A flight team that gives indoor demonstrations and trains pilots needs a single-seat electric hoverbike: an open, battery-powered multirotor that the rider sits astride. It flies low over a flat, dry hall floor, in still air, for a few minutes at a time. Batteries are changed by hand between flights.

The rider steps on from the floor without a ladder, steers by hand, and may stand up on the footrest or pull hard on a handle. Nobody on the seat may be able to put a finger into the rotors beside it. No single failure of a motor, a battery or a flight computer may end in a fall.

The team's chargers are made for 44.4 V batteries. The marked flying square and the hall's gate limit the size. The craft is carried by hand to its start, so mass matters. The team wants ten craft a year, and expects details to change between them.

| Need | Target or limit |
|---|---|
| Volume | 10 a year |
| Rider | 70 kg |
| Empty mass, with batteries | 60 kg |
| Supply | 44.4 V nominal |
| Electrical power in hover | 30 kW at most |
| Hover time | 0.09 h (5.4 min) |
| Greatest lift | at least 1.4 times the loaded weight |
| Length x width, blades included | 3.3 x 2.5 m at most |
| Seat height | 600 mm at most |
| One motor, battery or flight computer lost | controlled descent |
| Landing | 2 g, loaded, with sideways drift |
| Footrest; each handle | standing rider; 250 N |
| Guards beside the seat | stop a 12 mm test finger; a hand's 150 N doesn't reach the blades |
| Heaviest battery to lift | 4 kg |
| Parts and labour | €30,000 a craft |

**Design reasoning**

**Lift within the flying square**

The rider needs a lane about 750 wide. In a width of 2,500 that leaves 875 on each side. Four discs of 875 give 2.40 m², and if each is a coaxial pair, one dead motor takes half the lift of a whole corner. Eight discs of 650 give 2.65 m² and have close neighbours to share a loss. I choose eight coaxial pairs: sixteen motors with fixed-pitch propellers, steered by speed alone, so nothing tilts.

Three pairs stand on each side, 780 apart, on arms. The last two sit on the nose tips of the rails. A fourth arm station would need rails just as long, plus 2.8 m of beam, about 1.7 kg. The blades sweep 2,910 x 2,170.

I expect 75.5 kg empty: packs 22, motors and propellers 13.5, frame 17.5, sheet and seat 12, electronics 3.5, wires 7. With the rider that is 145.5 kg, or 1,427 N, so each pair carries 178 N in hover. I estimate 3.3 N m and 4,600 rpm a motor for that. The motor is rated at 55 A x 0.064 N m/A = 3.5 N m, so it drives the propeller directly, without a reducer. At the 85 A limit it gives about 5.3 N m at 5,750 rpm, and a pair lifts an estimated 277 N.

These figures are ambitious. The ideal power for 178 N through one 650 disc is about 2.6 kW, and I allow 3.2 kW at the two shafts. That is 82% efficiency, which is high for a coaxial pair. A thrust stand has to settle it before the frame is built. If hover takes over 30 kW there, it needs larger discs, set further apart, and stronger motors, since the torque grows with the diameter.

**Two levels, with the blades between them**

The obvious way to mount a pair is back to back on one arm. That leaves the upper blades turning above all structure, next to the rider's thighs and elbows. I use two levels of beams 230 apart instead. The lower motor stands, the upper one hangs, and the blades turn between them, 83 apart. The upper level costs 8.2 m of beam, about 5 kg. It also makes the frame deep, and gives the guards something to sit on.

Carbon beams would be lighter, but every joint would need a moulded or bonded fitting, which ten craft a year can't repay. The cost aim decides for 6061-T6 tube, sawn, drilled in a jig and TIG welded. Most of it is one section, 35 x 25 x 2, set upright. Half a pair's peak thrust, 140 N, acts 388 outside the rail: 54 N m on 2,125 mm³ is 26 MPa. Metal beside a weld yields at about 110. That leaves out fatigue: the rotors shake these welds, and their life has to be worked out before release.

The upper arms stop short of the middle, so that the rider can step in from the tail. Each inner end then needs a prop. The middle arms get upright posts, and the rear ones leaning braces. A post under a front arm would stand in the way of the rider's legs, so a mitred gusset ties that arm to the rail's inner face. The front arm also carries a handle, and its rotor and a push down on the grip twist the upper rail the same way. Most of that reaches the front post, where I get about 76 MPa, the highest figure in the upper frame.

**Seat, feet and hands**

A saddle on the upper rails would top out at about 640. On two bearers across the lower rails it reaches 515, and its pedestal covers the flight boards. The packs go behind the seat to balance a rider who leans forward.

Three pieces take the rough loads, so I make them of 22 x 4 tube, with a section modulus of 874 mm³; a 2 mm wall has 577.
- Foot bar, 700 N a third of the way along its 698, between fixed ends: 72 N m, 83 MPa. A 2 mm wall would see 125.
- Handle stay, 250 N about 222 from its weld: 56 N m, 64 MPa.
- Skid strut, 714 N in a 2 g landing with half of that sideways: 62 MPa if both ends hold.

For a landing, 22 x 2 skids would do, since the struts stand over the floor contact. But a rider on the foot bar also twists the skid beside it: 72 N m on 2 x 577 mm³ would be 62 MPa in shear, and welded metal yields at about 64. So the skids have the 4 mm wall too, which makes it 41. A second foot bar ties the rear struts' feet: if these could turn freely, the struts would see about 122 MPa at the top.

The guards are 2 mm 5052, punched with 16 x 9 diamonds that measure 7.8 across the flats. Upright panels close the frame's sides from the front posts aft. A level panel fills the gap between the front and middle upper arms, 56 above the upper blades' mid-plane.

**The motor**

Half the motors push on their beam and half pull away from it, so thrust needs a solid shoulder both ways. I buy the wound stator and magnets as a frameless kit, and turn the housing from 6061. The shaft's head is trapped between bell and propeller. At its foot a retainer clamps both inner rings and a spacer against a shoulder. The bearings are two 6900s. The hall is dry, so the motor stays open to the air. Four M4 screws hold it to the beam; key and screw go in through 8 mm holes in the far wall. A spanner reaches the propeller's screws from the side.

**Power that fails in small pieces**

Two large batteries would weigh 11 kg each, and losing one would be fatal. Eight packs of 10 Ah weigh 2.75 kg each. Each feeds two motors on opposite sides that turn opposite ways, so its loss causes no yaw. The other fourteen then need 3.3 x 16/14 = 3.8 N m on average, over the rating but well under the peak. Sixteen packs would lengthen the flight by about 60%, but at 167.5 kg the lift falls to 1.35 times the weight.

Two flight boards share no supply, sensor or lead, and either one flies the craft. They float on gel bobbins at about 25 Hz, a third of the rotor speed in hover. Each motor has its own 80 A controller on a punched panel inside the rails. The rotors' wash doesn't reach there, so each controller has a fan.

Phase wires start out inside the beams; three 5 mm wires make a bundle of 10.8, which passes a grommet's 13 bore. Supply wires run along the rails in printed nylon clips, for which no mould is needed. Stick leads pass through the handles.

**Building and servicing**

The frame is welded from the skids up. Then come grommets and caps, panels and guards, battery cases, motors, carbon perimeter rods, controllers, the avionics tray, the seat and the stick boxes. The front controller panels have to slide round the front tie, so each has a notch for it. To change packs, one undoes two screws a lid, pulls the plugs and lifts each pack by its strap.

**Check against the brief**

- Volume of 10: met; saw, laser, turret press, lathe and printer need jigs but no moulds.
- Rider, 70 kg: carried in all the figures above; to be tested in flight.
- Empty mass, 60 kg: missed, at about 75.5. Packs and wires alone make 29. The missing wire guards add at least 3.5, for some 1.4 m² at 2.5 kg/m². Larger discs and motors would come on top. Would you accept that if the packs, 22, are carried apart?
- Supply: met, 44.4 V.
- Hover power: missed. It is 16 x 1.83 = 29.3 kW on paper, still to be tested; at 70% rotor efficiency it would be about 34 kW. The mass of the missing guards alone makes it 29.3 x (149/145.5)^1.5 = 30.4 kW, even before any loss through them, so I expect to need the larger discs. The square has room for 780: 30.4 x 650/780 = 25.3 kW, or about 30 at 70%, without that loss and the mass that they and their motors add.
- Hover time: 10 Ah at 83 A, with a fifth kept back, gives 5.8 min, or 5.6 with the missing guards' mass; to be tested, with the same doubt.
- Lift: 8 x 277 = 2,216 N, a little over 1.55 times the weight, or 1.52 with the missing guards' mass; to be tested. At 150 rpm/V, 5,750 rpm takes 38 V plus losses, so the test must include nearly empty packs.
- Size: met, 2.91 x 2.17 m. Discs of 780, 70 apart, would take about 3.2 x 2.4 m, with the nose pairs on short arms outside the rails.
- Seat height: met, 515 mm. The cross arms that the rider steps over are 383 high, so he needs no ladder.
- One failure: to be tested. With a battery lost, the other motors run over their rating on the way down. Each side's lowest pack also feeds a flight board, so its loss takes that board and two motors at once. The controllers follow the left board while it reports itself sound; I still have to work out how they drop one that is wrong but doesn't know it.
- Landing: to be tested. I work out 62 MPa in the struts if their feet are held fast, and about 80 at the top if only the foot bars hold them. Both figures spread the load over four struts; a touchdown on one skid first is yet to be calculated, and may call for stronger struts.
- Footrest: to be tested. I work out 83 MPa at the worse weld, and 41 MPa in shear in the skid beside it.
- Handles: to be tested. I work out 64 MPa at the stay and 76 at the front post, for a hand in the middle of the grip.
- Guards: missed in part. The mesh stops the finger, at 7.8 mm, but an outstretched arm can reach past the lip or behind the middle arms. Wire guards with 10 mm gaps must cover every blade within the rider's reach, at the nose too; the punched sheet is nearly half closed and would choke whole discs. The thrust stand has to show their cost in lift and power. Under 150 N I estimate at most 19 mm of sag in the punched guard; both kinds are to be tested.
- Battery: met, 2.75 kg.
- Cost: not costed; parts and labour must be priced against the €30,000 before release. Mostly one beam section, welded joints, and sheet and nylon parts without tooling serve it.

Other weaknesses remain. The level guard is no step, and it covers only the gap beside the seat; the blades ahead of the front arms, behind the middle arms and beyond its lip are open from above. The key and the stop button cut all eight packs, which drops the craft, so the button sits behind half a collar. For the same reason there is no kill cord. In the air, the button must order a controlled descent instead, and cut the packs only on the floor; how it senses that has to be worked out. A kill cord can then do the same. The key also feeds the flight boards, and has to stay a direct cut in case they hang, so it stands in a printed collar 4 deeper than its grip: a knee can't turn it, but finger and thumb can.

The model that follows doesn't have the wire guards, the larger discs and motors or the new stop circuit yet. Please don't release it before the thrust stand has settled the discs and motors, and the guards and the stop circuit are in.

design.py (build123d, millimetres) builds the pieces and their assembly, and ends with product, the parts list, where each made piece names the folder of its shop programs. Its other words: bodies: what moves as one, the first standing still; joins: how the copies of a body hold; joints: a tree, each at 0 in the pose drawn; holds_by: the pair that keeps a setting, or hand, or load; cables: drawn only; order: each copy with the way it comes from, and how far; show: about six seconds of the product at work; set: formed after fitting; carries: the load of its use; yearly: how many are made in a year; spec: the ratings, loads, sizes and flows of such a product; drives: what moves each axis; tools: tool points with their payload; balances: it walks, flies, swims or balances. Part 1 of 3:

FILE: design.py
"""Single-seat electric hoverbike: sixteen rotors in eight coaxial pairs on a welded aluminium frame.

x runs from nose to tail, +y is the rider's right, and x = 0 is the centre of the rotor pattern.
Handed pieces are drawn for the right side and mirrored for the left.
"""

from math import cos, radians, sin, tan
from typing import NamedTuple

from build123d import *


LEFT, RIGHT = -1, 1
SIDES = (LEFT, RIGHT)
HAND = {LEFT: "left", RIGHT: "right"}

# ---------------------------------------------------------------- frame
BEAM_W, BEAM_H, BEAM_R = 25, 35, 2  # box section of rails and arms
WALL = 2  # of the frame's tubes
RAIL_Y = 360
LOW_Z, LEVELS = 330, 230
UP_Z = LOW_Z + LEVELS
RAIL_Z = {"lower": LOW_Z, "upper": UP_Z}
FACING = {"lower": 1, "upper": -1}  # the lower motors stand, the upper ones hang
NOSE_X, TAIL_X = -1110, 1185
FRONT_X, ARM_PITCH = -410, 780
MID_X, REAR_X = FRONT_X + ARM_PITCH, FRONT_X + 2 * ARM_PITCH
ARM_X = {"front": FRONT_X, "middle": MID_X, "rear": REAR_X}
MOTOR_Y = 760
TIP = 37  # a beam's end beyond its motor's axis
ARM_INNER_Y = 210  # the upper arms leave the middle open for the rider
POST_X = -700
BRACE_Y, BRACE_LEAN = 150, 22  # foot of a tail brace, and its angle from upright
GUSSET_L, GUSSET_MITRE = 35, 40  # under a front arm, which no post props; its beads end short of the elbow pad
SEAT_BEARER_X, CASE_BEARER_X = -54, 181
CAP_T, CAP_PLUG = 3, 8
VENT_D = 4  # lets the air out of a closed tube while it is welded
REAR_ARM_HOLE = (240, -10)  # a small open hole in a rear arm's front face: y, and height off the arm's middle

RAIL_IN, RAIL_OUT = RAIL_Y - BEAM_W / 2, RAIL_Y + BEAM_W / 2
DECK_Z = LOW_Z + 1.5 * BEAM_H  # top of the cross arms and bearers
RAIL_TOP = UP_Z + BEAM_H / 2
ARM_TOP = RAIL_TOP + BEAM_H
POST_L = LEVELS - BEAM_H
SHORT_POST_L = POST_L - BEAM_H
GUSSET_AXIS_L = GUSSET_L - BEAM_H / 2 * tan(radians(GUSSET_MITRE))
SHORT_POST_RIVETS, FRONT_POST_RIVET = (45, 130), 50

# ---------------------------------------------------------------- skids and handles
TUBE_D = 22
SKID_FRONT_X, SKID_REAR_X = -352, 860  # where the slopes meet the runner
SKID_SLOPE, SKID_R = 45, 170
SKID_RISE = LOW_Z - BEAM_H / 2 - TUBE_D / 2  # from the runner's axis to the rail
SKID_RUN = SKID_RISE / tan(radians(SKID_SLOPE))
SKID_HALF = (SKID_REAR_X - SKID_FRONT_X) / 2
STRUT_X = (-200, 610)
FOOT_BAR_X = (-174, 636)  # each just behind its struts; the rear one ties their feet
COPE_EAR = 5  # a coped end stops this far short of the other tube's axis
THICK_WALL = 4  # of skids, struts, foot bars and stays: their welds bear a 2 g landing, a standing rider and 250 N on a grip
STAY_Y, STAY_L, STAY_SWEEP = 232, 200, 35
STAY_TAIL, STAY_HOLE = 42, 22.2  # the stay passes through its arm and is welded to both walls
GRIP_L, GRIP_LEAN = 130, 24
BRACKET_T, BRACKET_END, BRACKET_GAP = 5, 17, 0.5
PAD_L, PAD_WALL, PAD_PLAY, PAD_WINDOW = 98, 4, 0.3, 32

# ---------------------------------------------------------------- perimeter rods
ROD_D, ROD_BORE, ROD_HOLE = 6, 4, 6.1
NOSE_ROD_X, SIDE_ROD_Y = -1135, 765
DIAGONAL_X = -1112  # where a diagonal meets the rail; at the front arm it meets the side rod's line
DIAGONAL_L, DIAGONAL_IN = 814, 10  # both ends stop short of a key's way to the motor screws
SIDE_ROD_L = 1566

# ---------------------------------------------------------------- motor, z = 0 on the beam
MOTOR_D = 85
MOUNT_PITCH = (34, 12)  # four M4 on a 36 circle
MOUNT_HOLES = [(i * MOUNT_PITCH[0] / 2, j * MOUNT_PITCH[1] / 2) for i in (-1, 1) for j in (-1, 1)]
MOUNT_THREAD, MOUNT_DRILL = 7.5, 10
ACCESS_D = 8  # screw and key pass through the beam's far wall
BASE_FOOT_D, BASE_CONE, BASE_H = 60, 7.5, 12.5
RECESS_Z, RECESS_IN_D, RECESS_OUT_D = 8, 46, 78  # room for the windings
VENTS, VENT_R, VENT_L, VENT_W = 8, 32, 20, 13
COLLAR_D, POST_D, POST_H, POST_FLAT = 34, 30, 41, 14  # stator seat with a flat against turning
BEARING_ID, BEARING_OD, BEARING_W = 10, 22, 6  # 6900-2Z
BEARING_Z = (7, POST_H - BEARING_W)
BEARING_SEAT_D, JOURNAL_D = BEARING_OD - 0.01, BEARING_ID - 0.01  # M7; the shaft slides in by hand
SPACER_D, SPACER_BORE, SPACER_COLLAR = 13.5, 10.1, (18.4, 4)  # between the inner rings
SPACER_L = BEARING_Z[1] - BEARING_Z[0] - BEARING_W
SHAFT_FOOT = BEARING_Z[0] + 0.3  # ends inside the ring, so that the retainer clamps rings and spacer against the shaft's shoulder
SHOULDER_D = 19
IRON_Z, IRON_H, STATOR_D, SLOTS, END_TURN = 14.5, 18, 73, 24, 4
AIR_GAP, POLES = 0.5, 28
RING_Z, RING_H, RING_ID = 13.5, 23, 80
GLUE_GAP = 0.06  # on the diameter
BELL_Z = RING_Z + RING_H
SPIGOT_H, BELL_RIM, BELL_TOP, BELL_TOP_D = 4, 40, 46, 68
BELL_IN_D, BELL_IN_Z, BELL_ROOF, BELL_ROOF_D = 76, 39, 42, 68
BOSS_D, MOTOR_H = 32, 50
BELL_VENTS, BELL_VENT_R, BELL_VENT_L, BELL_VENT_W = 6, 25, 20, 13
SEAT_D, SEAT_PRESS, HEAD_D, HEAD_H, HEAD_PLAY = 12, 0.03, 15, 2, 0.2  # the shaft in the bell
PILOT_D, PILOT_H = 9.95, 11
END_THREAD, END_DRILL, END_CENTRE = 10, 13, 5.6  # M5 in the shaft's foot
RETAINER_D, RETAINER_T = 13.5, 2.5
LEAD_IN = 0.5

# ---------------------------------------------------------------- propeller
PROP_D, PROP_PITCH = 650, 280  # the pitch is chosen for a coaxial pair
HUB_D, HUB_H, HUB_BORE, HUB_PCD = 36, 12, 10, 23  # four M4
CLAMP_D, CLAMP_T = 34, 2
# radius, chord, blade angle, thickness
BLADE = [(14, 20, 0, 10), (30, 27, 13, 8), (55, 41, 22, 6), (90, 54, 26.5, 5.5), (140, 58, 17.5, 5), (200, 51, 12.5, 4), (260, 39, 9.5, 3), (305, 26, 8.5, 2.2), (PROP_D / 2, 13, 8, 1.4)]
BLADE_ANGLE = {"lower": 100, "upper": 20}

# ---------------------------------------------------------------- sheet, mesh and rivets
SHEET_T, BEND_R = 2, 2
MESH_T, MESH_RIM = 2, 6  # a hand or knee of 150 N stays well clear of the blades
MESH_CELL, MESH_HOLE = (22, 12.5), (16, 9)
RIVET_D, RIVET_DRILL, FLANGE_D = 4, 4.1, 12
M3_HOLE, M4_HOLE, M5_HOLE, M6_HOLE = 3.4, 4.5, 5.5, 6.6
RIVET_HOLE, M4_WIDE, M5_WIDE = 4.8, 5, 6  # in sheet that spans welded tubes, which stray and flex
CLINCH = {3: (4.2, 6.3, 1.5), 4: (5.4, 7.9, 2)}  # self-clinching nuts: shank and hole, body, height
MESH_Z = (LOW_Z - BEAM_H / 2 + 1, RAIL_TOP - 1)
MESH_X = {"front": (POST_X - BEAM_H / 2 + 1, MID_X + BEAM_W / 2 - 0.5), "rear": (MID_X + BEAM_W / 2 + 3, REAR_X + BEAM_W / 2 - 0.5)}
MESH_NOTCH = 3  # room round an arm and its weld
MESH_RIVET_X = {"lower": (-537, -300, 0, 210, 338, 420, 610, 800, 995, 1122), "upper": (-537, -370, 0, 205, 338, 420, 610, 800, 985, REAR_X)}
CORNER_RIVET = 9  # off the rail's middle, clear of the motor leads inside
GUARD_X = (FRONT_X + MID_X) / 2
GUARD_HALF = (ARM_PITCH - BEAM_W) / 2
GUARD_Y = (351, 697)
GUARD_FLANGE, GUARD_LIP, GUARD_FLANGE_Y = 28, 20, 376
GUARD_RELIEF, GUARD_CORNER = 3, 30  # a corner is relieved for its two bends, and left whole to hand the lip's load to the flange
GUARD_RAIL_RIVETS, GUARD_ARM_RIVETS, GUARD_RIVET_Z = (-195, 0, 195), (390, 500, 600, 682), 15

# ---------------------------------------------------------------- speed controllers and contactors
ESC_W, ESC_L, ESC_T, ESC_SCREWS = 36, 90, 26, 102
ESC_FINS, FAN_W, FAN_T = 10, 30, 10
CAN_SOCKET, CAN_ROWS, CAN_SPAN = (6, 9, 3), (-35, -26), 20  # in and out for each of two lines
ESC_PITCH, ESC_Z = 42, 415
BANK_X = {"front": -562, "rear": 1038}
BANK_ESCS = [(k - 1.5) * ESC_PITCH for k in range(4)]
BANK_LAND = (172, 122)  # stays whole under the controllers
BANK_PLATE_X = {"front": (MESH_X["front"][0], -428), "rear": (680, 1134)}
BANK_RIVET_X = {"lower": (-550, -470, 697, 868, 1004, 1094), "upper": (-550, -446, 697, 868, 1004, 1094)}
BANK_SLIDE = 31  # the front plate slides this far forward to take the front tie in its notch; a corner is cut away to pass the cross arm
BANK_WAY_IN = (70, 260)  # from the rails to that slide, which passes inboard of the front arm's gusset, and on to where it is lowered in
GROMMET_ROOM = 22
PLATE_Y = RAIL_IN - SHEET_T  # face that the electrics stand on
SWITCH_PLATE_X, SWITCH_PLATE_Z = (31, 353), (LOW_Z - 13, UP_Z + 13)
SWITCH_RIVET_X = {"lower": (50, 150, 300), "upper": (50, 170)}
CONTACTOR_L, CONTACTOR_W, CONTACTOR_T, CONTACTOR_SCREWS = 96, 34, 24, 108
CONTACTOR_X = 98
CONTACTOR_Z = [400 + k * ESC_PITCH for k in range(4)]
EAR_T = 3
CLIP_IN, CLIP_W, CLIP_WALL, CLIP_TAB = (18, 40), 10, 2, 20
CLIP_X, TOP_CLIP_X = (-250, 480, 630), (-200, 560)  # their rivets

# ---------------------------------------------------------------- battery cases
CASE_X, CASE_Y = (188, 353), (180, 345)  # 4.5 clear of the middle arms and posts, for their weld beads
CASE_MID_X, CASE_MID_Y = sum(CASE_X) / 2, sum(CASE_Y) / 2
CASE_W, CASE_D = CASE_X[1] - CASE_X[0], CASE_Y[1] - CASE_Y[0]
FLOOR_Z = DECK_Z + SHEET_T
CASE_TOP = ARM_TOP - SHEET_T - BEND_R - 0.5
PACK, PACK_R = (158.5, 157, 54.5), 4  # lies against the front wall; its round edges lead it past the lid's nuts
HANDLE_WELL, HANDLE_STRAP = (80, 70, 20), (20, 2.5)  # in a pack's top
RIB, RIB_Y, RIB_GROOVE = (6, 10, 215), 45, (5, 13)  # off centre, so that a pack goes in one way only
PACK_X, PACK_Y = CASE_X[0] + SHEET_T + PACK[0] / 2, (CASE_Y[0] + SHEET_T + PLATE_Y) / 2
PLUG_Y, PLUG_Z, PLUG = 235, 13, (27, 30, 14)  # on a pack's front
PLUG_NOSE, PLUG_GRIP, PLUG_WINDOW = (15, 26, 10), 0.04, (32, 16)
FLOOR_FRONT, FLOOR_TAB_W, FLOOR_TAB_H = CASE_BEARER_X - BEAM_W / 2, 76, 28
FLOOR_SCREW_X, FLOOR_SCREWS, FLOOR_TAB_SCREWS = 180, (-62, 62), (-25, 25)
LID_W, LID_SKIRT, LID_FOOT, LID_SCREW_Z = 162, 30, 18, 590
FOAM, FOAM_T = 140, 12  # soft polyurethane, squeezed to 8 between lid and packs
LINER = (60, 190, 4)  # the same foam on three walls, squeezed to about 3

# ---------------------------------------------------------------- seat and avionics
SEAT_X = (SEAT_BEARER_X + CASE_BEARER_X) / 2
SEAT_SPAN = CASE_BEARER_X - SEAT_BEARER_X
SEAT_HALF_W, SEAT_SCREW_Y, SEAT_FOOT = 110, 95, 12
PEDESTAL_H, PEDESTAL_T = 68, 3
RIVET_NUT_D = 7
RIDER = (-135, 0, 620)
# x, width, height, corner radius
SADDLE = [(-175, 50, 26, 12), (-160, 84, 40, 18), (-110, 118, 42, 19), (-50, 190, 42, 19), (10, 258, 46, 21), (60, 270, 56, 25), (92, 236, 62, 28), (104, 180, 46, 21)]
SADDLE_SCREWS = [(-88, -32), (-88, 32), (80, -80), (80, 80)]
TRAY_PLAY, TRAY_RELIEF = 0.5, (3, 6)  # the tray's sides fold up and close the pedestal; a slot ends each bend
PORT_X, PORT_Z = {"feed": -52, "sticks": -28, "enable": -4, "CAN": 20}, 46  # grommets in both sides
KEY_D, KEY_HOLE, KEY_AT, KEY_DEPTH = 22, 22.5, (-80, 34), 38  # in the right side, so that the seat lifts off without a lead
KEY_COLLAR, KEY_FOOT = (37, 33, 34), 2  # outside, inside, height: deeper than the key's grip; its foot is clamped under the switch's bezel
BOARD, BOARD_R, BOARD_T, BOARD_SCREWS, BOARD_Y = (90, 70), 3, 1.6, (80, 60), 37
BOARD_HOLES = [(i * BOARD_SCREWS[0] / 2, j * BOARD_SCREWS[1] / 2) for i in (-1, 1) for j in (-1, 1)]
SOCKET_X = {"left stick": -35, "right stick": -20, "enable": -4, "CAN": 11, "range finder": 25, "supply": 37}  # along a board's middle
CARRIER, STANDOFF_D, STANDOFF_H = (94, 174), 4.2, 8
DAMPER_D, DAMPER_H, DAMPER_AT = 12, 15, (38, 80)  # 0.9 N/mm each under 150 g: 25 Hz, a third of the rotors' speed in hover
CONVERTER, CONVERTER_AT, CONVERTER_SCREWS = (24, 40, 12), (72, 74), 48
FINDER, FINDER_AT, FINDER_SCREWS, FINDER_WINDOW = (35, 19, 21), (74, 14), 43, (26, 14)

# ---------------------------------------------------------------- sticks and camera
STICK_BOX, STICK_WALL = (34, 56, 64), 3
STICK_AT, BOX_DROP = (-7, 60), 27  # ahead of the grip and inboard of it; the box hangs beside the fist, its stick level with the thumb
BOX_HEAD = {LEFT: 14, RIGHT: 34}  # over the grip's top: it hides the leads, and on the right holds the stop button
LEAD_WAY, HEAD_SCREWS = (12, 11), (10.5, 24)  # from head to box; either side of that way, and inboard of the grip
STOP_D, STOP_HOLE, STOP_Z, STOP_DEPTH, STOP_KNOB, STOP_TRAVEL = 16, 16.2, 45, 19.5, 24, 4
STOP_GUARD = (32, 27, 16)  # half a collar between knob and fist: outside, inside, height
GAUGE, GAUGE_Z, GAUGE_PLAY, GAUGE_BARB = (26, 6, 13), 56.5, 0.3, 0.6
GAUGE_CATCH = (1, 11.5, 0.5)  # thickness; root and free end, behind the bezel
COVER_SCREWS = [(i * 23, STICK_BOX[2] / 2 + j * 27) for i in (-1, 1) for j in (-1, 1)]
GIMBAL_W, GIMBAL_T, GIMBAL_HOLE, GIMBAL_Z, GIMBAL_SCREWS = 36, 22, 26, 32, 29
TAPPING_PILOT, TAPPING_HOLE = 2.3, 3.4
STICK_TILT, STICK_L, STICK_BALL = 30, 32, 14
CLAMP_Y, CLAMP_W, CAMERA_Y, CAMERA_PIVOT = -322, 40, -250, 38
CAMERA = (24, 59, 42)

# ---------------------------------------------------------------- wire ways
GROMMET = (16, 13, 20)  # hole, bore, flange
BUSH = (TUBE_D - 2 * THICK_WALL, 12, 17)  # likewise, at both ends of a handle; a stick's plug, 10 x 4, passes it
LEAD_HOLE = 50  # inboard of a motor's axis
LEAD_FACE = {"front": 1, "middle": 1, "rear": -1}  # the side of the arm, along x
ROOT_Y, NOSE_ROOT_X = 320, -665  # where the leads leave the beams
GUSSET_ROOT_Y = 290  # in a front arm they leave inboard of its gusset
PHASE_D, SUPPLY_D, PACK_LEAD_D, SIGNAL_D, THIN_D = 5, 6, 8, 3, 2

X, Y, Z = Vector(1, 0, 0), Vector(0, 1, 0), Vector(0, 0, 1)
ON_FLOOR = (Align.CENTER, Align.CENTER, Align.MIN)
HANGING = (Align.CENTER, Align.CENTER, Align.MAX)

STAY_WAY = Vector(-cos(radians(STAY_SWEEP)), -sin(radians(STAY_SWEEP)), 0)
GRIP_WAY = Vector(-sin(radians(GRIP_LEAN)), 0, cos(radians(GRIP_LEAN)))
STAY_ROOT = Vector(FRONT_X - BEAM_W / 2, STAY_Y, UP_Z + BEAM_H)
ELBOW = STAY_ROOT + STAY_WAY * STAY_L
ELBOW_MITRE = STAY_WAY.get_angle(GRIP_WAY) / 2
DIAGONAL_WAY = Vector(FRONT_X - BEAM_W / 2 - DIAGONAL_X, SIDE_ROD_Y - RAIL_OUT, BEAM_H).normalized()


def sided(point, side):
    """A point or direction of the right side, taken to the given side."""
    point = Vector(point)
    return Vector(point.X, side * point.Y, point.Z)


# ================================================================ holes in the beams
class Bore(NamedTuple):
    """A drilled hole: where it enters, which way it runs, its diameter and its depth."""

    at: Vector
    along: Vector
    d: float
    depth: float = WALL + 0.5


def wall_bore(spot, face, d, through=False):
    """A hole in the wall that looks toward `face`, abreast of a spot on a level beam's axis."""
    half = (BEAM_H if face.Z else BEAM_W) / 2
    return Bore(Vector(spot) + face * half, -face, d, (2 * half if through else WALL) + 0.5)


def motor_bores(axis, inboard, facing, lead_face):
    """A motor's seat: screw holes, access holes opposite them, and the hole for its leads."""
    spots = [axis + inboard * u + lead_face * v for u, v in MOUNT_HOLES]
    return [
        *[wall_bore(spot, Z * facing, M4_HOLE) for spot in spots],
        *[wall_bore(spot, Z * -facing, ACCESS_D) for spot in spots],
        wall_bore(axis + inboard * LEAD_HOLE, lead_face, GROMMET[0]),
    ]


def mesh_rail_rivets(level):
    """The side mesh's rivets on a rail: x, and height off the rail's middle."""
    return [(POST_X, FACING[level] * CORNER_RIVET), *[(x, 0) for x in MESH_RIVET_X[level]]]


def bank_rail_rivets(level):
    """The controller plates' rivets on a rail's inner face, likewise."""
    return [(POST_X, FACING[level] * CORNER_RIVET), *[(x, 0) for x in BANK_RIVET_X[level]]]


def rail_bores(level):
    bores = [
        *motor_bores(X * NOSE_X, X, FACING[level], -Y),
        wall_bore(X * NOSE_ROOT_X, -Y, GROMMET[0]),
        wall_bore(X * NOSE_ROD_X, Y, ROD_HOLE, through=True),
        Bore(Vector(DIAGONAL_X, BEAM_W / 2, 0), -DIAGONAL_WAY, ROD_HOLE, DIAGONAL_IN),
        *[wall_bore((x, 0, z), Y, RIVET_DRILL) for x, z in mesh_rail_rivets(level)],
        *[wall_bore((x, 0, z), -Y, RIVET_DRILL) for x, z in bank_rail_rivets(level)],
        *[wall_bore(X * x, -Y, RIVET_DRILL) for x in SWITCH_RIVET_X[level]],
    ]
    if level == "lower":
        bores += [wall_bore(X * x, -Y, RIVET_DRILL) for x in CLIP_X]
        return bores + [wall_bore(X * x, -Z, VENT_D) for x in (SKID_FRONT_X - SKID_RUN, *STRUT_X, SKID_REAR_X + SKID_RUN)]
    return [
        *bores,
        *[wall_bore(X * (GUARD_X + x), Z, RIVET_DRILL) for x in GUARD_RAIL_RIVETS],
        *[wall_bore(X * x, -Z, RIVET_DRILL) for x in TOP_CLIP_X],
    ]


def root_y(station, level):
    return GUSSET_ROOT_Y if (level, station) == ("upper", "front") else ROOT_Y


def arm_bores(station, level):
    """The holes of an upper arm, or of one half of a cross arm."""
    bores = [*motor_bores(Y * MOTOR_Y, -Y, FACING[level], X * LEAD_FACE[station]), wall_bore(Y * root_y(station, level), Z * FACING[level], GROMMET[0])]
    bores.append(wall_bore(Y * SIDE_ROD_Y, X, ROD_HOLE, through=station != "front"))
    if station == "front":
        bores.append(Bore(Vector(-BEAM_W / 2, SIDE_ROD_Y, 0), DIAGONAL_WAY, ROD_HOLE, BEAM_H))
    if level == "upper" and station != "rear":
        bores += [wall_bore((0, y, GUARD_RIVET_Z - BEAM_H / 2), X if station == "front" else -X, RIVET_DRILL) for y in GUARD_ARM_RIVETS]
    if (level, station) == ("upper", "front"):
        bores.append(Bore(Vector(-BEAM_W / 2, STAY_Y, 0), -STAY_WAY, STAY_HOLE, STAY_TAIL))
    if (level, station) == ("upper", "rear"):
        bores.append(wall_bore((0, *REAR_ARM_HOLE), -X, VENT_D))
    if (level, station) == ("lower", "middle"):
        bores += [wall_bore(Y * (CASE_MID_Y + y), X, RIVET_NUT_D) for y in FLOOR_TAB_SCREWS]
    if (level, station) == ("lower", "rear"):
        bores.append(wall_bore(Y * BRACE_Y, Z, VENT_D))
    return bores


def sided_bores(bores, *sides):
    return [Bore(sided(b.at, side), sided(b.along, side), b.d, b.depth) for side in sides for b in bores]


def bearer_bores(for_cases):
    bores = [wall_bore(Y * SEAT_SCREW_Y, Z, RIVET_NUT_D)]
    if for_cases:
        bores += [wall_bore((FLOOR_SCREW_X - CASE_BEARER_X, CASE_MID_Y + y, 0), Z, RIVET_NUT_D) for y in FLOOR_SCREWS]
    return sided_bores(bores, *SIDES)


FRONT_POST_BORES = [
    Bore(Vector(0, BEAM_W / 2, POST_L / 2), -Y, RIVET_DRILL, BEAM_W + 0.5),  # also vents the tie
    Bore(Vector(0, -BEAM_W / 2, FRONT_POST_RIVET), Y, RIVET_DRILL),
]
SHORT_POST_BORES = [Bore(Vector(0, BEAM_W / 2, z), -Y, RIVET_DRILL) for z in SHORT_POST_RIVETS]
FOOT_BAR_BORES = [Bore(X * TUBE_D / 2, -X, VENT_D, THICK_WALL + 1)]


# ================================================================ features that several pieces use
def box_section(plane, w, h):
    with BuildSketch(plane) as section:
        RectangleRounded(w, h, BEAM_R)
        Rectangle(w - 2 * WALL, h - 2 * WALL, mode=Mode.SUBTRACT)
    return section.sketch


def tube_section(plane, d, bore):
    with BuildSketch(plane) as section:
        Circle(d / 2)
        Circle(bore / 2, mode=Mode.SUBTRACT)
    return section.sketch


def half_section(*points):
    """A profile of (radius, z) points, to be revolved about Z."""
    with BuildSketch(Plane.XZ) as section:
        Polygon(*points, align=None)
    return section.sketch


def folded_section(plane, middle_line, t=SHEET_T):
    """Sheet of thickness t along a line through its middle, bent at a radius of one thickness."""
    with BuildSketch(plane) as section:
        with BuildLine():
            FilletPolyline(*middle_line, radius=1.5 * t)
        trace(line_width=t)
    return section.sketch


def drill(bores):
    """Drills the piece that is being built."""
    for d, depth in sorted({(b.d, b.depth) for b in bores}):
        with Locations(*[Plane(b.at, z_dir=-b.along) for b in bores if (b.d, b.depth) == (d, depth)]):
            Hole(d / 2, depth)


def handed(side):
    """Turns the right-hand piece that is being built into the left-hand one."""
    if side == LEFT:
        mirror(about=Plane.XZ, mode=Mode.REPLACE)


# ================================================================ frame: 6061-T6 tube, TIG welded
def make_rail(level, side):
    with BuildPart() as rail:
        extrude(box_section(Plane.YZ.offset(NOSE_X - TIP), BEAM_W, BEAM_H), TAIL_X - NOSE_X + TIP)
        drill(rail_bores(level))
        handed(side)
    return rail.part


def make_cross_arm(station):
    with BuildPart() as arm:
        extrude(box_section(Plane.XZ, BEAM_W, BEAM_H), MOTOR_Y + TIP, both=True)
        drill(sided_bores(arm_bores(station, "lower"), *SIDES))
    return arm.part


def make_upper_arm(station, side):
    inner = CASE_Y[0] if station == "middle" else ARM_INNER_Y
    with BuildPart() as arm:
        extrude(box_section(Plane.XZ.offset(-MOTOR_Y - TIP), BEAM_W, BEAM_H), MOTOR_Y + TIP - inner)
        if station == "middle":  # mitred to the inner post
            split(bisect_by=Plane((0, inner + BEAM_H / 2, 0), z_dir=Y + Z))
        drill(arm_bores(station, "upper"))
        handed(side)
    return arm.part


def make_arm_gusset():
    """A mitred stub of beam on the upper rail's inner face. It leads the front arm's thrust and the handle's load into the rail's whole depth."""
    with BuildPart() as gusset:
        extrude(box_section(Plane.XY, BEAM_W, BEAM_H), GUSSET_L)
        split(bisect_by=Plane(Z * GUSSET_AXIS_L, z_dir=-Y * tan(radians(GUSSET_MITRE)) - Z))
    return gusset.part


def make_front_post():
    with BuildPart() as post:
        extrude(box_section(Plane.XY, BEAM_H, BEAM_W), POST_L)
        drill(FRONT_POST_BORES)
    return post.part


def make_short_post():
    with BuildPart() as post:
        extrude(box_section(Plane.XY, BEAM_W, BEAM_W), SHORT_POST_L)
        drill(SHORT_POST_BORES)
    return post.part


def make_inner_post():
    with BuildPart() as post:
        extrude(box_section(Plane.XY, BEAM_W, BEAM_H), LEVELS)
        split(bisect_by=Plane((0, 0, LEVELS - BEAM_H / 2), z_dir=-Y - Z))
    return post.part


def make_tail_brace():
    lean = Vector(0, -sin(radians(BRACE_LEAN)), cos(radians(BRACE_LEAN)))
    with BuildPart() as brace:
        extrude(box_section(Plane.XY.offset(-BEAM_W), BEAM_W, BEAM_W), LEVELS + 2 * BEAM_W)
        split(bisect_by=Plane((0, 0, 0), z_dir=lean))
        split(bisect_by=Plane(lean * POST_L, z_dir=-lean))
    return brace.part


def make_front_tie():
    with BuildPart() as tie:
        extrude(box_section(Plane.XZ, BEAM_W, BEAM_H), RAIL_IN, both=True)
    return tie.part


def make_bearer(for_cases):
    with BuildPart() as bearer:
        extrude(box_section(Plane.XZ, BEAM_W, BEAM_H), RAIL_OUT - CAP_T, both=True)
        drill(bearer_bores(for_cases))
    return bearer.part


def make_skid():
    over = 1 + TUBE_D / SKID_RISE  # the ends are bent long, then cut level
    with BuildPart() as skid:
        with BuildLine() as line:
            FilletPolyline((-SKID_HALF - SKID_RUN * over, 0, SKID_RISE * over), (-SKID_HALF, 0, 0), (SKID_HALF, 0, 0), (SKID_HALF + SKID_RUN * over, 0, SKID_RISE * over), radius=SKID_R)
        path = line.wire()
        sweep(tube_section(Plane(path @ 0, z_dir=path % 0), TUBE_D, TUBE_D - 2 * THICK_WALL), path)
        split(bisect_by=Plane.XY.offset(SKID_RISE), keep=Keep.BOTTOM)
    return skid.part


def make_strut():
    with BuildPart() as strut:
        extrude(tube_section(Plane.XY.offset(COPE_EAR), TUBE_D, TUBE_D - 2 * THICK_WALL), SKID_RISE - COPE_EAR)
        Cylinder(TUBE_D / 2, 2 * TUBE_D, rotation=(0, 90, 0), mode=Mode.SUBTRACT)
    return strut.part


def make_foot_bar():
    with BuildPart() as bar:
        extrude(tube_section(Plane.XZ, TUBE_D, TUBE_D - 2 * THICK_WALL), RAIL_Y - COPE_EAR, both=True)
        with Locations(Y * RAIL_Y, Y * -RAIL_Y):
            Cylinder(TUBE_D / 2, 2 * TUBE_D, rotation=(0, 90, 0), mode=Mode.SUBTRACT)
        drill(FOOT_BAR_BORES)
    return bar.part


def make_handle_tube(length, wall):
    """Runs from the mitre of the handle's elbow to a square end."""
    with BuildPart() as tube:
        extrude(tube_section(Plane.XY.offset(-TUBE_D), TUBE_D, TUBE_D - 2 * wall), length + TUBE_D)
        split(bisect_by=Plane((0, 0, 0), z_dir=(sin(radians(ELBOW_MITRE)), 0, cos(radians(ELBOW_MITRE)))))
    return tube.part


def make_handle_stay():
    return make_handle_tube(STAY_L + STAY_TAIL, THICK_WALL)


def make_grip():
    return make_handle_tube(GRIP_L, WALL)


# the head of a stick box, from the grip's axis: front to back, and from the box outward
HEAD_X, HEAD_Y = (STICK_AT[0] - STICK_BOX[0] / 2, BRACKET_END), (STICK_BOX[1] / 2 - STICK_AT[1], BRACKET_END)
BRACKET_HOLES = [(i * HEAD_SCREWS[0], -HEAD_SCREWS[1]) for i in (-1, 1)]


def make_stick_bracket():
    """Closes the grip's top, and carries the stick box by its head."""
    with BuildPart() as bracket:
        with BuildSketch():
            with Locations((HEAD_X[1], HEAD_Y[1])):
                RectangleRounded(HEAD_X[1] - HEAD_X[0], HEAD_Y[1] - HEAD_Y[0] - BRACKET_GAP, 4, align=Align.MAX)
            Circle(BUSH[0] / 2, mode=Mode.SUBTRACT)
            with Locations(*BRACKET_HOLES):
                Circle(TAPPING_HOLE / 2, mode=Mode.SUBTRACT)
        extrude(amount=BRACKET_T)
    return bracket.part


def make_elbow_pad(side):
    """Covers the inner end of a front arm; a slanted window passes the stay and its welds."""
    room, along = BEAM_W + 2 * PAD_PLAY, (Align.CENTER, Align.MIN, Align.MIN)
    with BuildPart() as pad:
        with Locations((0, -PAD_WALL, -BEAM_H / 2)):
            Box(room + 2 * PAD_WALL, PAD_L + PAD_WALL, BEAM_H + PAD_WALL, align=along)
        fillet(pad.faces().sort_by(Axis.Z)[-1].edges(), PAD_WALL)
        with Locations(Z * -BEAM_H / 2):
            Box(room, PAD_L, BEAM_H, align=along, mode=Mode.SUBTRACT)
        with BuildSketch(Plane((-BEAM_W / 2, STAY_Y - ARM_INNER_Y, PAD_WINDOW / 2), x_dir=Z, z_dir=STAY_WAY)):
            RectangleRounded(BEAM_H + PAD_WALL, PAD_WINDOW, 3, align=(Align.MAX, Align.CENTER))
        extrude(amount=2 * BEAM_W, both=True, mode=Mode.SUBTRACT)
        handed(side)
    return pad.part


# ================================================================ mesh guards: 5052 sheet, punched
def side_mesh_outline(bay):
    """Corners of a side panel, counter-clockwise: x along the craft, y up from the lower rail's middle."""
    (x0, x1), (y0, y1) = MESH_X[bay], [z - LOW_Z for z in MESH_Z]
    gap, top = BEAM_W / 2 + MESH_NOTCH, DECK_Z - LOW_Z + MESH_NOTCH
    notch = [(FRONT_X - gap, y0), (FRONT_X - gap, top), (FRONT_X + gap, top), (FRONT_X + gap, y0)] if bay == "front" else []
    step = (MID_X if bay == "front" else REAR_X) - gap
    return [(x0, y0), *notch, (step, y0), (step, top), (x1, top), (x1, y1), (x0, y1)]


def side_mesh_rivets(bay):
    spots = [(x, RAIL_Z[level] - LOW_Z + z) for level in RAIL_Z for x, z in mesh_rail_rivets(level)]
    spots += [(POST_X, LEVELS / 2), *[(x, DECK_Z - LOW_Z + z) for x in (MID_X, REAR_X) for z in SHORT_POST_RIVETS]]
    return [(x, y) for x, y in spots if MESH_X[bay][0] < x < MESH_X[bay][1]]


def diamond_field(x_range, y_range, keep_clear):
    """Middles of the diamonds in a rectangle, row by row, outside the boxes (x0, y0, x1, y1) that stay whole."""
    (dx, dy), (rx, ry) = [v / 2 for v in MESH_CELL], [v / 2 for v in MESH_HOLE]
    nx, ny = int((x_range[1] - x_range[0] - 2 * rx) // dx), int((y_range[1] - y_range[0] - 2 * ry) // dy)
    x0, y0 = (sum(x_range) - nx * dx) / 2, (sum(y_range) - ny * dy) / 2
    spots = [(x0 + i * dx, y0 + j * dy) for j in range(ny + 1) for i in range(j % 2, nx + 1, 2)]
    return [(x, y) for x, y in spots if all(max(a - x, 0, x - c) / rx + max(b - y, 0, y - d) / ry > 1 for a, b, c, d in keep_clear)]


def lands(spots, w=FLANGE_D, h=FLANGE_D):
    return [(x - w / 2, y - h / 2, x + w / 2, y + h / 2) for x, y in spots]


def side_mesh_diamonds(bay):
    (x0, x1), (y0, y1), rim = MESH_X[bay], [z - LOW_Z for z in MESH_Z], MESH_RIM
    gap, top = BEAM_W / 2 + MESH_NOTCH + rim, DECK_Z - LOW_Z + MESH_NOTCH + rim
    notches = [(x - gap, y0, x + gap, top) for x in ([FRONT_X, MID_X] if bay == "front" else [REAR_X])]
    return diamond_field((x0 + rim, x1 - rim), (y0 + rim, y1 - rim), notches + lands(side_mesh_rivets(bay)))


def perforated_face(outline, diamonds, rounds):
    """rounds: the middles of the round holes, by diameter."""
    rx, ry = [v / 2 for v in MESH_HOLE]
    holes = [Wire.make_polygon([(x + rx, y), (x, y - ry), (x - rx, y), (x, y + ry)]) for x, y in diamonds]
    holes += [Wire.make_circle(d / 2, Plane((x, y, 0))) for d, spots in rounds.items() for x, y in spots]
    return Face(Wire.make_polygon(outline), holes)


def make_side_mesh(bay):
    with BuildPart() as mesh:
        extrude(perforated_face(side_mesh_outline(bay), side_mesh_diamonds(bay), {RIVET_HOLE: side_mesh_rivets(bay)}), MESH_T, dir=Z)
    return mesh.part


GUARD_RIVETS = [(x, 0) for x in GUARD_RAIL_RIVETS]
GUARD_LAND = 3 * FLANGE_D  # whole sheet round each rivet on the rail spreads its pull over several strands
# the level part of the top guard, y from the rail's middle: its ends, inner edge and outer edge
GUARD_FLAT = (GUARD_HALF - 2 * MESH_T, GUARD_Y[0] - RAIL_Y, GUARD_Y[1] - RAIL_Y - 2 * MESH_T)


def top_mesh_diamonds():
    (end, inner, outer), rim = GUARD_FLAT, MESH_RIM
    corners = lands([(i * end, outer) for i in (-1, 1)], 2 * GUARD_CORNER, 2 * GUARD_CORNER)
    return diamond_field((rim - end, end - rim), (inner + rim, outer - rim), corners + lands(GUARD_RIVETS, GUARD_LAND, BEAM_W))


def make_top_mesh():
    """Keeps the rider's arms from the blades beside the seat: a tray whose end flanges are bent to the gap between two upper arms."""
    end, inner, outer = GUARD_FLAT
    lip, start, notch, t = end - GUARD_RELIEF, GUARD_FLANGE_Y - RAIL_Y, outer - GUARD_RELIEF, MESH_T
    right = [(lip, inner), (lip, start), (end, start), (end, notch), (lip, notch), (lip, outer)]
    with BuildPart() as mesh:
        extrude(perforated_face([*right, *[(-x, y) for x, y in right[::-1]]], top_mesh_diamonds(), {RIVET_HOLE: GUARD_RIVETS}), t, dir=Z)
        with BuildPart() as flanges:
            extrude(folded_section(Plane.XZ.offset(-notch), [(end - 1, t / 2), (GUARD_HALF - t / 2, t / 2), (GUARD_HALF - t / 2, GUARD_FLANGE)], t), notch - start)
            drill([Bore(Vector(GUARD_HALF, y - RAIL_Y, GUARD_RIVET_Z), -X, RIVET_HOLE) for y in GUARD_ARM_RIVETS])
            mirror(about=Plane.YZ)
            extrude(folded_section(Plane.YZ, [(outer - 1, t / 2), (outer + 1.5 * t, t / 2), (outer + 1.5 * t, GUARD_LIP)], t), lip, both=True)
    return mesh.part


# ================================================================ outrunner motor and propeller
def make_motor_base():
    r, seat, c = MOTOR_D / 2, BEARING_SEAT_D / 2, LEAD_IN
    low, high = BEARING_Z[0] + BEARING_W, BEARING_Z[1]
    with BuildPart() as base:
        revolve(half_section(
            (seat + c, 0), (BASE_FOOT_D / 2, 0), (r, BASE_CONE), (r, BASE_H), (COLLAR_D / 2, BASE_H), (COLLAR_D / 2, IRON_Z),
            (POST_D / 2, IRON_Z), (POST_D / 2, POST_H - c), (POST_D / 2 - c, POST_H), (seat + c, POST_H), (seat, POST_H - c),
            (seat, high), (SHOULDER_D / 2, high), (SHOULDER_D / 2, low), (seat, low), (seat, c)))
        extrude(tube_section(Plane.XY.offset(RECESS_Z), RECESS_OUT_D, RECESS_IN_D), BASE_H, mode=Mode.SUBTRACT)
        with BuildSketch():
            with PolarLocations(VENT_R, VENTS, 180 / VENTS):
                SlotOverall(VENT_L, VENT_W, rotation=90)
        extrude(amount=RECESS_Z, mode=Mode.SUBTRACT)
        with Locations((POST_FLAT, 0, IRON_Z)):
            Box(POST_D, POST_D, POST_H, align=(Align.MIN, Align.CENTER, Align.MIN), mode=Mode.SUBTRACT)
        with Locations(*MOUNT_HOLES):
            Hole(2, MOUNT_THREAD)
            Hole(1.65, MOUNT_DRILL)
    return base.part


def make_stator():  # laminations and windings as one solid
    with BuildPart() as stator:
        with BuildSketch(Plane.XY.offset(IRON_Z)):
            Circle(STATOR_D / 2)
            Circle(STATOR_D / 2 - 1.5, mode=Mode.SUBTRACT)
            with PolarLocations(STATOR_D / 2, SLOTS, 180 / SLOTS):
                Rectangle(4, 2, mode=Mode.SUBTRACT)
            with PolarLocations(28.5, SLOTS):
                Rectangle(14, 3)
            Circle(RECESS_IN_D / 2 - 0.5)
            Circle((POST_D + GLUE_GAP) / 2, mode=Mode.SUBTRACT)
            with Locations((POST_FLAT + GLUE_GAP, 0)):
                Rectangle(2, 12, align=(Align.MIN, Align.CENTER))
        extrude(amount=IRON_H)
        with BuildSketch(Plane.XY.offset(IRON_Z - END_TURN)):
            with PolarLocations(29, SLOTS):
                Trapezoid(7.6, 10, 84, rotation=90)
        extrude(amount=IRON_H + 2 * END_TURN)
    return stator.part


def make_magnet_set():  # separate NdFeB segments as one ring
    outer, inner = RING_ID - GLUE_GAP, STATOR_D + 2 * AIR_GAP
    with BuildPart() as magnets:
        with BuildSketch(Plane.XY.offset(IRON_Z)):
            Circle(outer / 2)
            Circle(inner / 2, mode=Mode.SUBTRACT)
            with PolarLocations(inner / 2, POLES):
                Rectangle(4.4, 1.6, mode=Mode.SUBTRACT)
        extrude(amount=IRON_H)
    return magnets.part


def make_flux_ring():
    r, bore, c = MOTOR_D / 2, RING_ID / 2, LEAD_IN
    with BuildPart() as ring:
        revolve(half_section((bore + c, RING_Z), (r - c, RING_Z), (r, RING_Z + c), (r, BELL_Z - c), (r - c, BELL_Z), (bore + c, BELL_Z), (bore, BELL_Z - c), (bore, RING_Z + c)))
    return ring.part


def make_motor_bell():
    r, spigot, foot, c = MOTOR_D / 2, (RING_ID - GLUE_GAP) / 2, BELL_Z - SPIGOT_H, LEAD_IN
    sunk, head = MOTOR_H - HEAD_H, (HEAD_D + HEAD_PLAY) / 2
    with BuildPart() as bell:
        revolve(half_section(
            (BELL_IN_D / 2, foot), (spigot - c, foot), (spigot, foot + c), (spigot, BELL_Z), (r, BELL_Z), (r, BELL_RIM), (BELL_TOP_D / 2, BELL_TOP),
            (BOSS_D / 2, BELL_TOP), (BOSS_D / 2, MOTOR_H - c), (BOSS_D / 2 - c, MOTOR_H), (head, MOTOR_H), (head, sunk), (SEAT_D / 2 + c, sunk),
            (SEAT_D / 2, sunk - c), (SEAT_D / 2, BELL_ROOF), (BELL_ROOF_D / 2, BELL_ROOF), (BELL_IN_D / 2, BELL_IN_Z)))
        with BuildSketch(Plane.XY.offset(BELL_IN_Z)):
            with PolarLocations(BELL_VENT_R, BELL_VENTS):
                SlotOverall(BELL_VENT_L, BELL_VENT_W, rotation=90)
        extrude(amount=MOTOR_H, mode=Mode.SUBTRACT)
        with PolarLocations(HUB_PCD / 2, 4, 45):
            Hole(2)
    return bell.part


def make_motor_shaft():
    """The head lies between bell and propeller, so thrust either way has a shoulder to bear on."""
    journal, seat, foot, top, c = JOURNAL_D / 2, (SEAT_D + SEAT_PRESS) / 2, SHAFT_FOOT, MOTOR_H + PILOT_H, LEAD_IN
    with BuildPart() as shaft:
        revolve(half_section(
            (0, foot), (journal - c, foot), (journal, foot + c), (journal, POST_H), (seat, POST_H), (seat, MOTOR_H - HEAD_H), (HEAD_D / 2, MOTOR_H - HEAD_H),
            (HEAD_D / 2, MOTOR_H), (PILOT_D / 2, MOTOR_H), (PILOT_D / 2, top - c), (PILOT_D / 2 - c, top), (0, top)))
        with Locations(Plane(Z * foot, z_dir=-Z)):
            CounterSinkHole(2.5, END_CENTRE / 2, END_THREAD, counter_sink_angle=90)
            Hole(2.1, END_DRILL)
    return shaft.part


def make_bearing_spacer():
    """Faced to the distance between the base's shoulders. Its collar centres it in the base until the shaft goes in."""
    r, bore, c, (collar, width) = SPACER_D / 2, SPACER_BORE / 2, LEAD_IN, SPACER_COLLAR
    low, high = (SPACER_L - width) / 2, (SPACER_L + width) / 2
    with BuildPart() as spacer:
        revolve(half_section(
            (bore + c, 0), (r, 0), (r, low), (collar / 2, low), (collar / 2, high), (r, high), (r, SPACER_L), (bore + c, SPACER_L), (bore, SPACER_L - c), (bore, c)))
    return spacer.part


def make_retainer():
    with BuildPart() as retainer:
        extrude(tube_section(Plane.XY, RETAINER_D, M5_HOLE), RETAINER_T)
    return retainer.part


def make_clamp_plate():
    with BuildPart() as plate:
        with BuildSketch():
            Circle(CLAMP_D / 2)
            Circle(HUB_BORE / 2 + 0.1, mode=Mode.SUBTRACT)
            with PolarLocations(HUB_PCD / 2, 4, 45):
                Circle(M4_HOLE / 2, mode=Mode.SUBTRACT)
        extrude(amount=CLAMP_T)
    return plate.part


def blade_section(radius, chord, angle, thickness):
    """A cambered aerofoil across the blade, its nose toward +y."""
    camber = 0.035 * chord * min(angle / 6, 1)
    shape = [(0.02, 0.42), (0.12, 0.85), (0.35, 1), (0.7, 0.66), (1, 0.12)]  # part of the chord, part of the thickness
    top, bottom = [[((0.45 - u) * chord, camber * (4 * u * (1 - u) - 0.7) + way * h * thickness / 2) for u, h in shape] for way in (1, -1)]
    with BuildSketch(Plane.YZ.offset(radius).rotated((angle, 0, 0))) as section:
        with BuildLine():
            Spline(*top[::-1], (0.45 * chord, -0.7 * camber), *bottom)
            Line(bottom[-1], top[-1])
        make_face()
    return section.sketch


def make_propeller(spin):
    """spin 1 lifts when it turns anticlockwise seen from above, -1 clockwise."""
    with BuildPart() as propeller:
        blade = loft([blade_section(*row) for row in BLADE])
        add(blade.rotate(Axis.Z, 180))
        Cylinder(HUB_D / 2, HUB_H)
        Hole(HUB_BORE / 2)
        with PolarLocations(HUB_PCD / 2, 4, 45):
            Hole(2.15)
        handed(spin)
    return propeller.part


# ================================================================ plates, cases and seat: 5052 sheet
# cut from the front plate, heights from the lower rail's middle: rear edge, bottom and top at the front tie; front edge and top at the cross arm
TIE_NOTCH = (POST_X + BEAM_W / 2 + MESH_NOTCH, (LEVELS - BEAM_H) / 2 - MESH_NOTCH, (LEVELS + BEAM_H) / 2 + MESH_NOTCH)
ARM_NOTCH = (FRONT_X - BEAM_W / 2 - MESH_NOTCH - BANK_SLIDE, DECK_Z - LOW_Z + MESH_NOTCH)


def bank_plate_outline(bank):
    (x0, x1), (y0, y1), (tie, low, high), (arm, top) = BANK_PLATE_X[bank], [z - LOW_Z for z in MESH_Z], TIE_NOTCH, ARM_NOTCH
    if bank == "rear":
        return [(x0, y0), (x1, y0), (x1, y1), (x0, y1)]
    return [(x0, y0), (arm, y0), (arm, top), (x1, top), (x1, y1), (x0, y1), (x0, high), (tie, high), (tie, low), (x0, low)]


def bank_plate_holes(bank):
    """Round holes by diameter: for rivets, round the nose motors' grommets, and for M4 nuts."""
    rivets = [(x, RAIL_Z[level] - LOW_Z + z) for level in RAIL_Z for x, z in bank_rail_rivets(level)]
    holes = {
        RIVET_HOLE: [*rivets, (POST_X, BEAM_H / 2 + FRONT_POST_RIVET)],
        GROMMET_ROOM: [(NOSE_ROOT_X, z - LOW_Z) for z in RAIL_Z.values()],
        CLINCH[4][0]: [(BANK_X[bank] + x, ESC_Z - LOW_Z + i * ESC_SCREWS / 2) for x in BANK_ESCS for i in (-1, 1)],
    }
    return {d: [(x, y) for x, y in spots if BANK_PLATE_X[bank][0] < x < BANK_PLATE_X[bank][1]] for d, spots in holes.items()}


def bank_plate_diamonds(bank):
    (x0, x1), (y0, y1), rim, holes = BANK_PLATE_X[bank], [z - LOW_Z for z in MESH_Z], MESH_RIM, bank_plate_holes(bank)
    whole = [*lands(holes[RIVET_HOLE]), *lands(holes[GROMMET_ROOM], GROMMET_ROOM + rim, GROMMET_ROOM + rim), *lands([(BANK_X[bank], ESC_Z - LOW_Z)], *BANK_LAND)]
    if bank == "front":
        whole += [(x0, TIE_NOTCH[1] - rim, TIE_NOTCH[0] + rim, TIE_NOTCH[2] + rim), (ARM_NOTCH[0] - rim, y0, x1, ARM_NOTCH[1] + rim)]
    return diamond_field((x0 + rim, x1 - rim), (y0 + rim, y1 - rim), whole)


def make_bank_plate(bank):
    """A mesh panel on the inside of both rails, which carries four speed controllers."""
    with BuildPart() as plate:
        extrude(perforated_face(bank_plate_outline(bank), bank_plate_diamonds(bank), bank_plate_holes(bank)), SHEET_T, dir=Z)
    return plate.part


SWITCH_PLATE_NUTS = [*[(CONTACTOR_X + i * CONTACTOR_SCREWS / 2, z - LOW_Z) for z in CONTACTOR_Z for i in (-1, 1)], (CASE_MID_X, LID_SCREW_Z - LOW_Z)]


def make_switch_plate():
    """Carries four contactors, and is the battery case's outer wall."""
    (x0, x1), (foot, top), case_top = SWITCH_PLATE_X, [z - LOW_Z for z in SWITCH_PLATE_Z], CASE_TOP - LOW_Z
    gap, notch = BEAM_W / 2 + MESH_NOTCH, DECK_Z - LOW_Z + 1
    with BuildPart() as plate:
        with BuildSketch() as outline:
            Polygon((x0, foot), (CASE_BEARER_X - gap, foot), (CASE_BEARER_X - gap, notch), (CASE_BEARER_X + gap, notch), (CASE_BEARER_X + gap, foot),
                    (x1, foot), (x1, case_top), (CASE_X[0] + 2, case_top), (CASE_X[0] + 2, top), (x0, top), align=None)
            fillet(outline.vertices(), 3)
            with Locations(*[(x, z - LOW_Z) for level, z in RAIL_Z.items() for x in SWITCH_RIVET_X[level]]):
                Circle(RIVET_HOLE / 2, mode=Mode.SUBTRACT)
            with Locations(*SWITCH_PLATE_NUTS):
                Circle(CLINCH[4][0] / 2, mode=Mode.SUBTRACT)
        extrude(amount=SHEET_T)
    return plate.part


CASE_WINDOWS = [(PLUG_Y - CASE_Y[0], PLUG_Z + k * PACK[2]) for k in range(4)]


def make_case_wall(side):
    """Front, inner and rear wall; the origin is under the middle of the inner wall's outside."""
    half, t = (CASE_W - SHEET_T) / 2, SHEET_T
    with BuildPart() as wall:
        extrude(folded_section(Plane.XY, [(-half, CASE_D), (-half, t / 2), (half, t / 2), (half, CASE_D)]), CASE_TOP - FLOOR_Z, dir=Z)
        with BuildSketch(Plane.YZ.offset(-CASE_W / 2)):
            with Locations(*CASE_WINDOWS):
                RectangleRounded(*PLUG_WINDOW, 2)
        extrude(amount=t, mode=Mode.SUBTRACT)
        drill([Bore(Z * (LID_SCREW_Z - FLOOR_Z), Y, CLINCH[4][0])])
        handed(side)
    return wall.part


FLOOR_HALF_W = CASE_D / 2
FLOOR_HOOK = MID_X + BEAM_W / 2 - CASE_MID_X  # the tab hooks behind the middle cross arm

def make_case_floor():
    t, front = SHEET_T, FLOOR_FRONT - CASE_MID_X
    with BuildPart() as floor:
        with BuildSketch():
            with Locations((front, 0)):
                RectangleRounded(CASE_W / 2 - front, 2 * FLOOR_HALF_W, 1, align=(Align.MIN, Align.CENTER))
            with Locations(*[(FLOOR_SCREW_X - CASE_MID_X, y) for y in FLOOR_SCREWS]):
                Circle(M5_WIDE / 2, mode=Mode.SUBTRACT)
        extrude(amount=t)
        extrude(folded_section(Plane.XZ, [(0, t / 2), (FLOOR_HOOK + t / 2, t / 2), (FLOOR_HOOK + t / 2, -FLOOR_TAB_H)]), FLOOR_TAB_W / 2, both=True)
        drill([Bore(Vector(FLOOR_HOOK + t, y, -BEAM_H / 2), -X, M5_WIDE) for y in FLOOR_TAB_SCREWS])
    return floor.part


LID_SPAN = RAIL_IN - CASE_Y[0]  # between the skirts
LID_DROP = ARM_TOP - RAIL_TOP - MESH_T  # down to the foot on the rail


def make_case_lid():
    """The origin is on top, over the case's inner wall."""
    t, screw = SHEET_T, LID_SCREW_Z - ARM_TOP
    line = [(-t / 2, -LID_SKIRT), (-t / 2, -t / 2), (LID_SPAN + t / 2, -t / 2), (LID_SPAN + t / 2, t / 2 - LID_DROP), (LID_SPAN + LID_FOOT, t / 2 - LID_DROP)]
    with BuildPart() as lid:
        extrude(folded_section(Plane.YZ, line), LID_W / 2, both=True)
        drill([Bore(Vector(0, y, screw), Y, M4_WIDE) for y in (-t, LID_SPAN)])
    return lid.part


def make_key_rib():
    """Flat bar on a case's rear wall; its bevelled top leads into a pack's groove."""
    with BuildPart() as rib:
        Box(*RIB[:2], RIB[2] + RIB[0], align=ON_FLOOR)
        split(bisect_by=Plane(Z * RIB[2], z_dir=X - Z))
    return rib.part


def make_pack_pad():
    with BuildPart() as pad:
        with BuildSketch():
            RectangleRounded(FOAM, FOAM, 10)
        extrude(amount=FOAM_T)
    return pad.part


def make_pack_liner():
    with BuildPart() as liner:
        with BuildSketch():
            RectangleRounded(*LINER[:2], 5)
        extrude(amount=LINER[2])
    return liner.part


SEAT_SCREWS = [(i * SEAT_SPAN / 2, j * SEAT_SCREW_Y) for i in (-1, 1) for j in SIDES]
DAMPER_HOLES = [(i * DAMPER_AT[0], side * DAMPER_AT[1]) for i in (-1, 1) for side in SIDES]
CONVERTER_HOLES = [(CONVERTER_AT[0], side * CONVERTER_AT[1] + i * CONVERTER_SCREWS / 2) for side in SIDES for i in (-1, 1)]
FINDER_HOLES = [(FINDER_AT[0] + i * FINDER_SCREWS / 2, side * FINDER_AT[1]) for side in SIDES for i in (-1, 1)]
STANDOFF_HOLES = [(x, side * BOARD_Y + y) for side in SIDES for x, y in BOARD_HOLES]
PEDESTAL_HALF = SEAT_SPAN / 2 - SEAT_FOOT  # outside of its walls
TRAY_SIDE = (2 * (PEDESTAL_HALF - PEDESTAL_T - TRAY_PLAY), SHEET_T + PEDESTAL_H - PEDESTAL_T - TRAY_PLAY)  # length and height


def tray_side_holes(side):
    """x, height over the tray's underside, and diameter."""
    key = [(KEY_AT[0], SHEET_T + KEY_AT[1], KEY_HOLE)] if side == RIGHT else []
    return [*[(x, SHEET_T + PORT_Z, GROMMET[0]) for x in PORT_X.values()], *key]


def tray_floor():
    """All of the tray that lies flat; its ends reach out under the pedestal's feet."""
    with BuildSketch() as floor:
        RectangleRounded(SEAT_SPAN + 2 * SEAT_FOOT, 2 * SEAT_HALF_W, 5)
        with Locations(*[(0, side * SEAT_HALF_W) for side in SIDES]):
            Rectangle(TRAY_SIDE[0] + 2 * TRAY_RELIEF[0], 2 * TRAY_RELIEF[1], mode=Mode.SUBTRACT)
    return floor.sketch


def make_avionics_tray():
    t, (length, height), y = SHEET_T, TRAY_SIDE, SEAT_HALF_W - SHEET_T / 2
    with BuildPart() as tray:
        extrude(folded_section(Plane.YZ, [(-y, height), (-y, t / 2), (y, t / 2), (y, height)]), length / 2, both=True)
        fillet(tray.edges().filter_by(Axis.Y).group_by(Axis.Z)[-1], PEDESTAL_T)
        extrude(tray_floor(), t)
        with Locations(*SEAT_SCREWS):
            Hole(M5_WIDE / 2)
        with Locations(*DAMPER_HOLES, *CONVERTER_HOLES, *FINDER_HOLES):
            Hole(CLINCH[3][0] / 2)
        with BuildSketch():
            with Locations(*[(FINDER_AT[0], side * FINDER_AT[1]) for side in SIDES]):
                RectangleRounded(*FINDER_WINDOW, 4)
        extrude(amount=t, mode=Mode.SUBTRACT)
        drill([Bore(Vector(x, side * SEAT_HALF_W, z), Y * -side, d) for side in SIDES for x, z, d in tray_side_holes(side)])
    return tray.part


def make_key_collar():
    """Keeps knocks off the arming key, and leaves room for finger and thumb."""
    outside, inside, height = KEY_COLLAR
    with BuildPart() as collar:
        revolve(half_section((KEY_HOLE / 2, 0), (outside / 2, 0), (outside / 2, height), (inside / 2, height), (inside / 2, KEY_FOOT), (KEY_HOLE / 2, KEY_FOOT)))
    return collar.part


def make_board_carrier():
    """Floats on the dampers with both flight boards, and gives them mass."""
    with BuildPart() as carrier:
        with BuildSketch():
            RectangleRounded(*CARRIER, 6)
            with Locations(*DAMPER_HOLES):
                Circle(M3_HOLE / 2, mode=Mode.SUBTRACT)
            with Locations(*STANDOFF_HOLES):
                Circle(STANDOFF_D / 2, mode=Mode.SUBTRACT)
        extrude(amount=SHEET_T)
    return carrier.part


def make_pedestal():
    t, wall, foot = PEDESTAL_T, PEDESTAL_HALF - PEDESTAL_T / 2, SEAT_SPAN / 2 + SEAT_FOOT
    line = [(-foot, t / 2), (-wall, t / 2), (-wall, PEDESTAL_H - t / 2), (wall, PEDESTAL_H - t / 2), (wall, t / 2), (foot, t / 2)]
    with BuildPart() as pedestal:
        extrude(folded_section(Plane.XZ, line, t), SEAT_HALF_W, both=True)
        with Locations(*SEAT_SCREWS):
            Hole(M5_WIDE / 2)
        with Locations(*SADDLE_SCREWS):
            Hole(M6_HOLE / 2)
    return pedestal.part


def make_flight_board():
    with BuildPart() as board:
        with BuildSketch():
            RectangleRounded(*BOARD, BOARD_R)
            with Locations(*BOARD_HOLES):
                Circle(1.6, mode=Mode.SUBTRACT)
        extrude(amount=BOARD_T)
    return board.part


CLIP_OFFSET = CLIP_TAB - 6 + CLIP_W / 2  # from its rivet to the middle of its loop
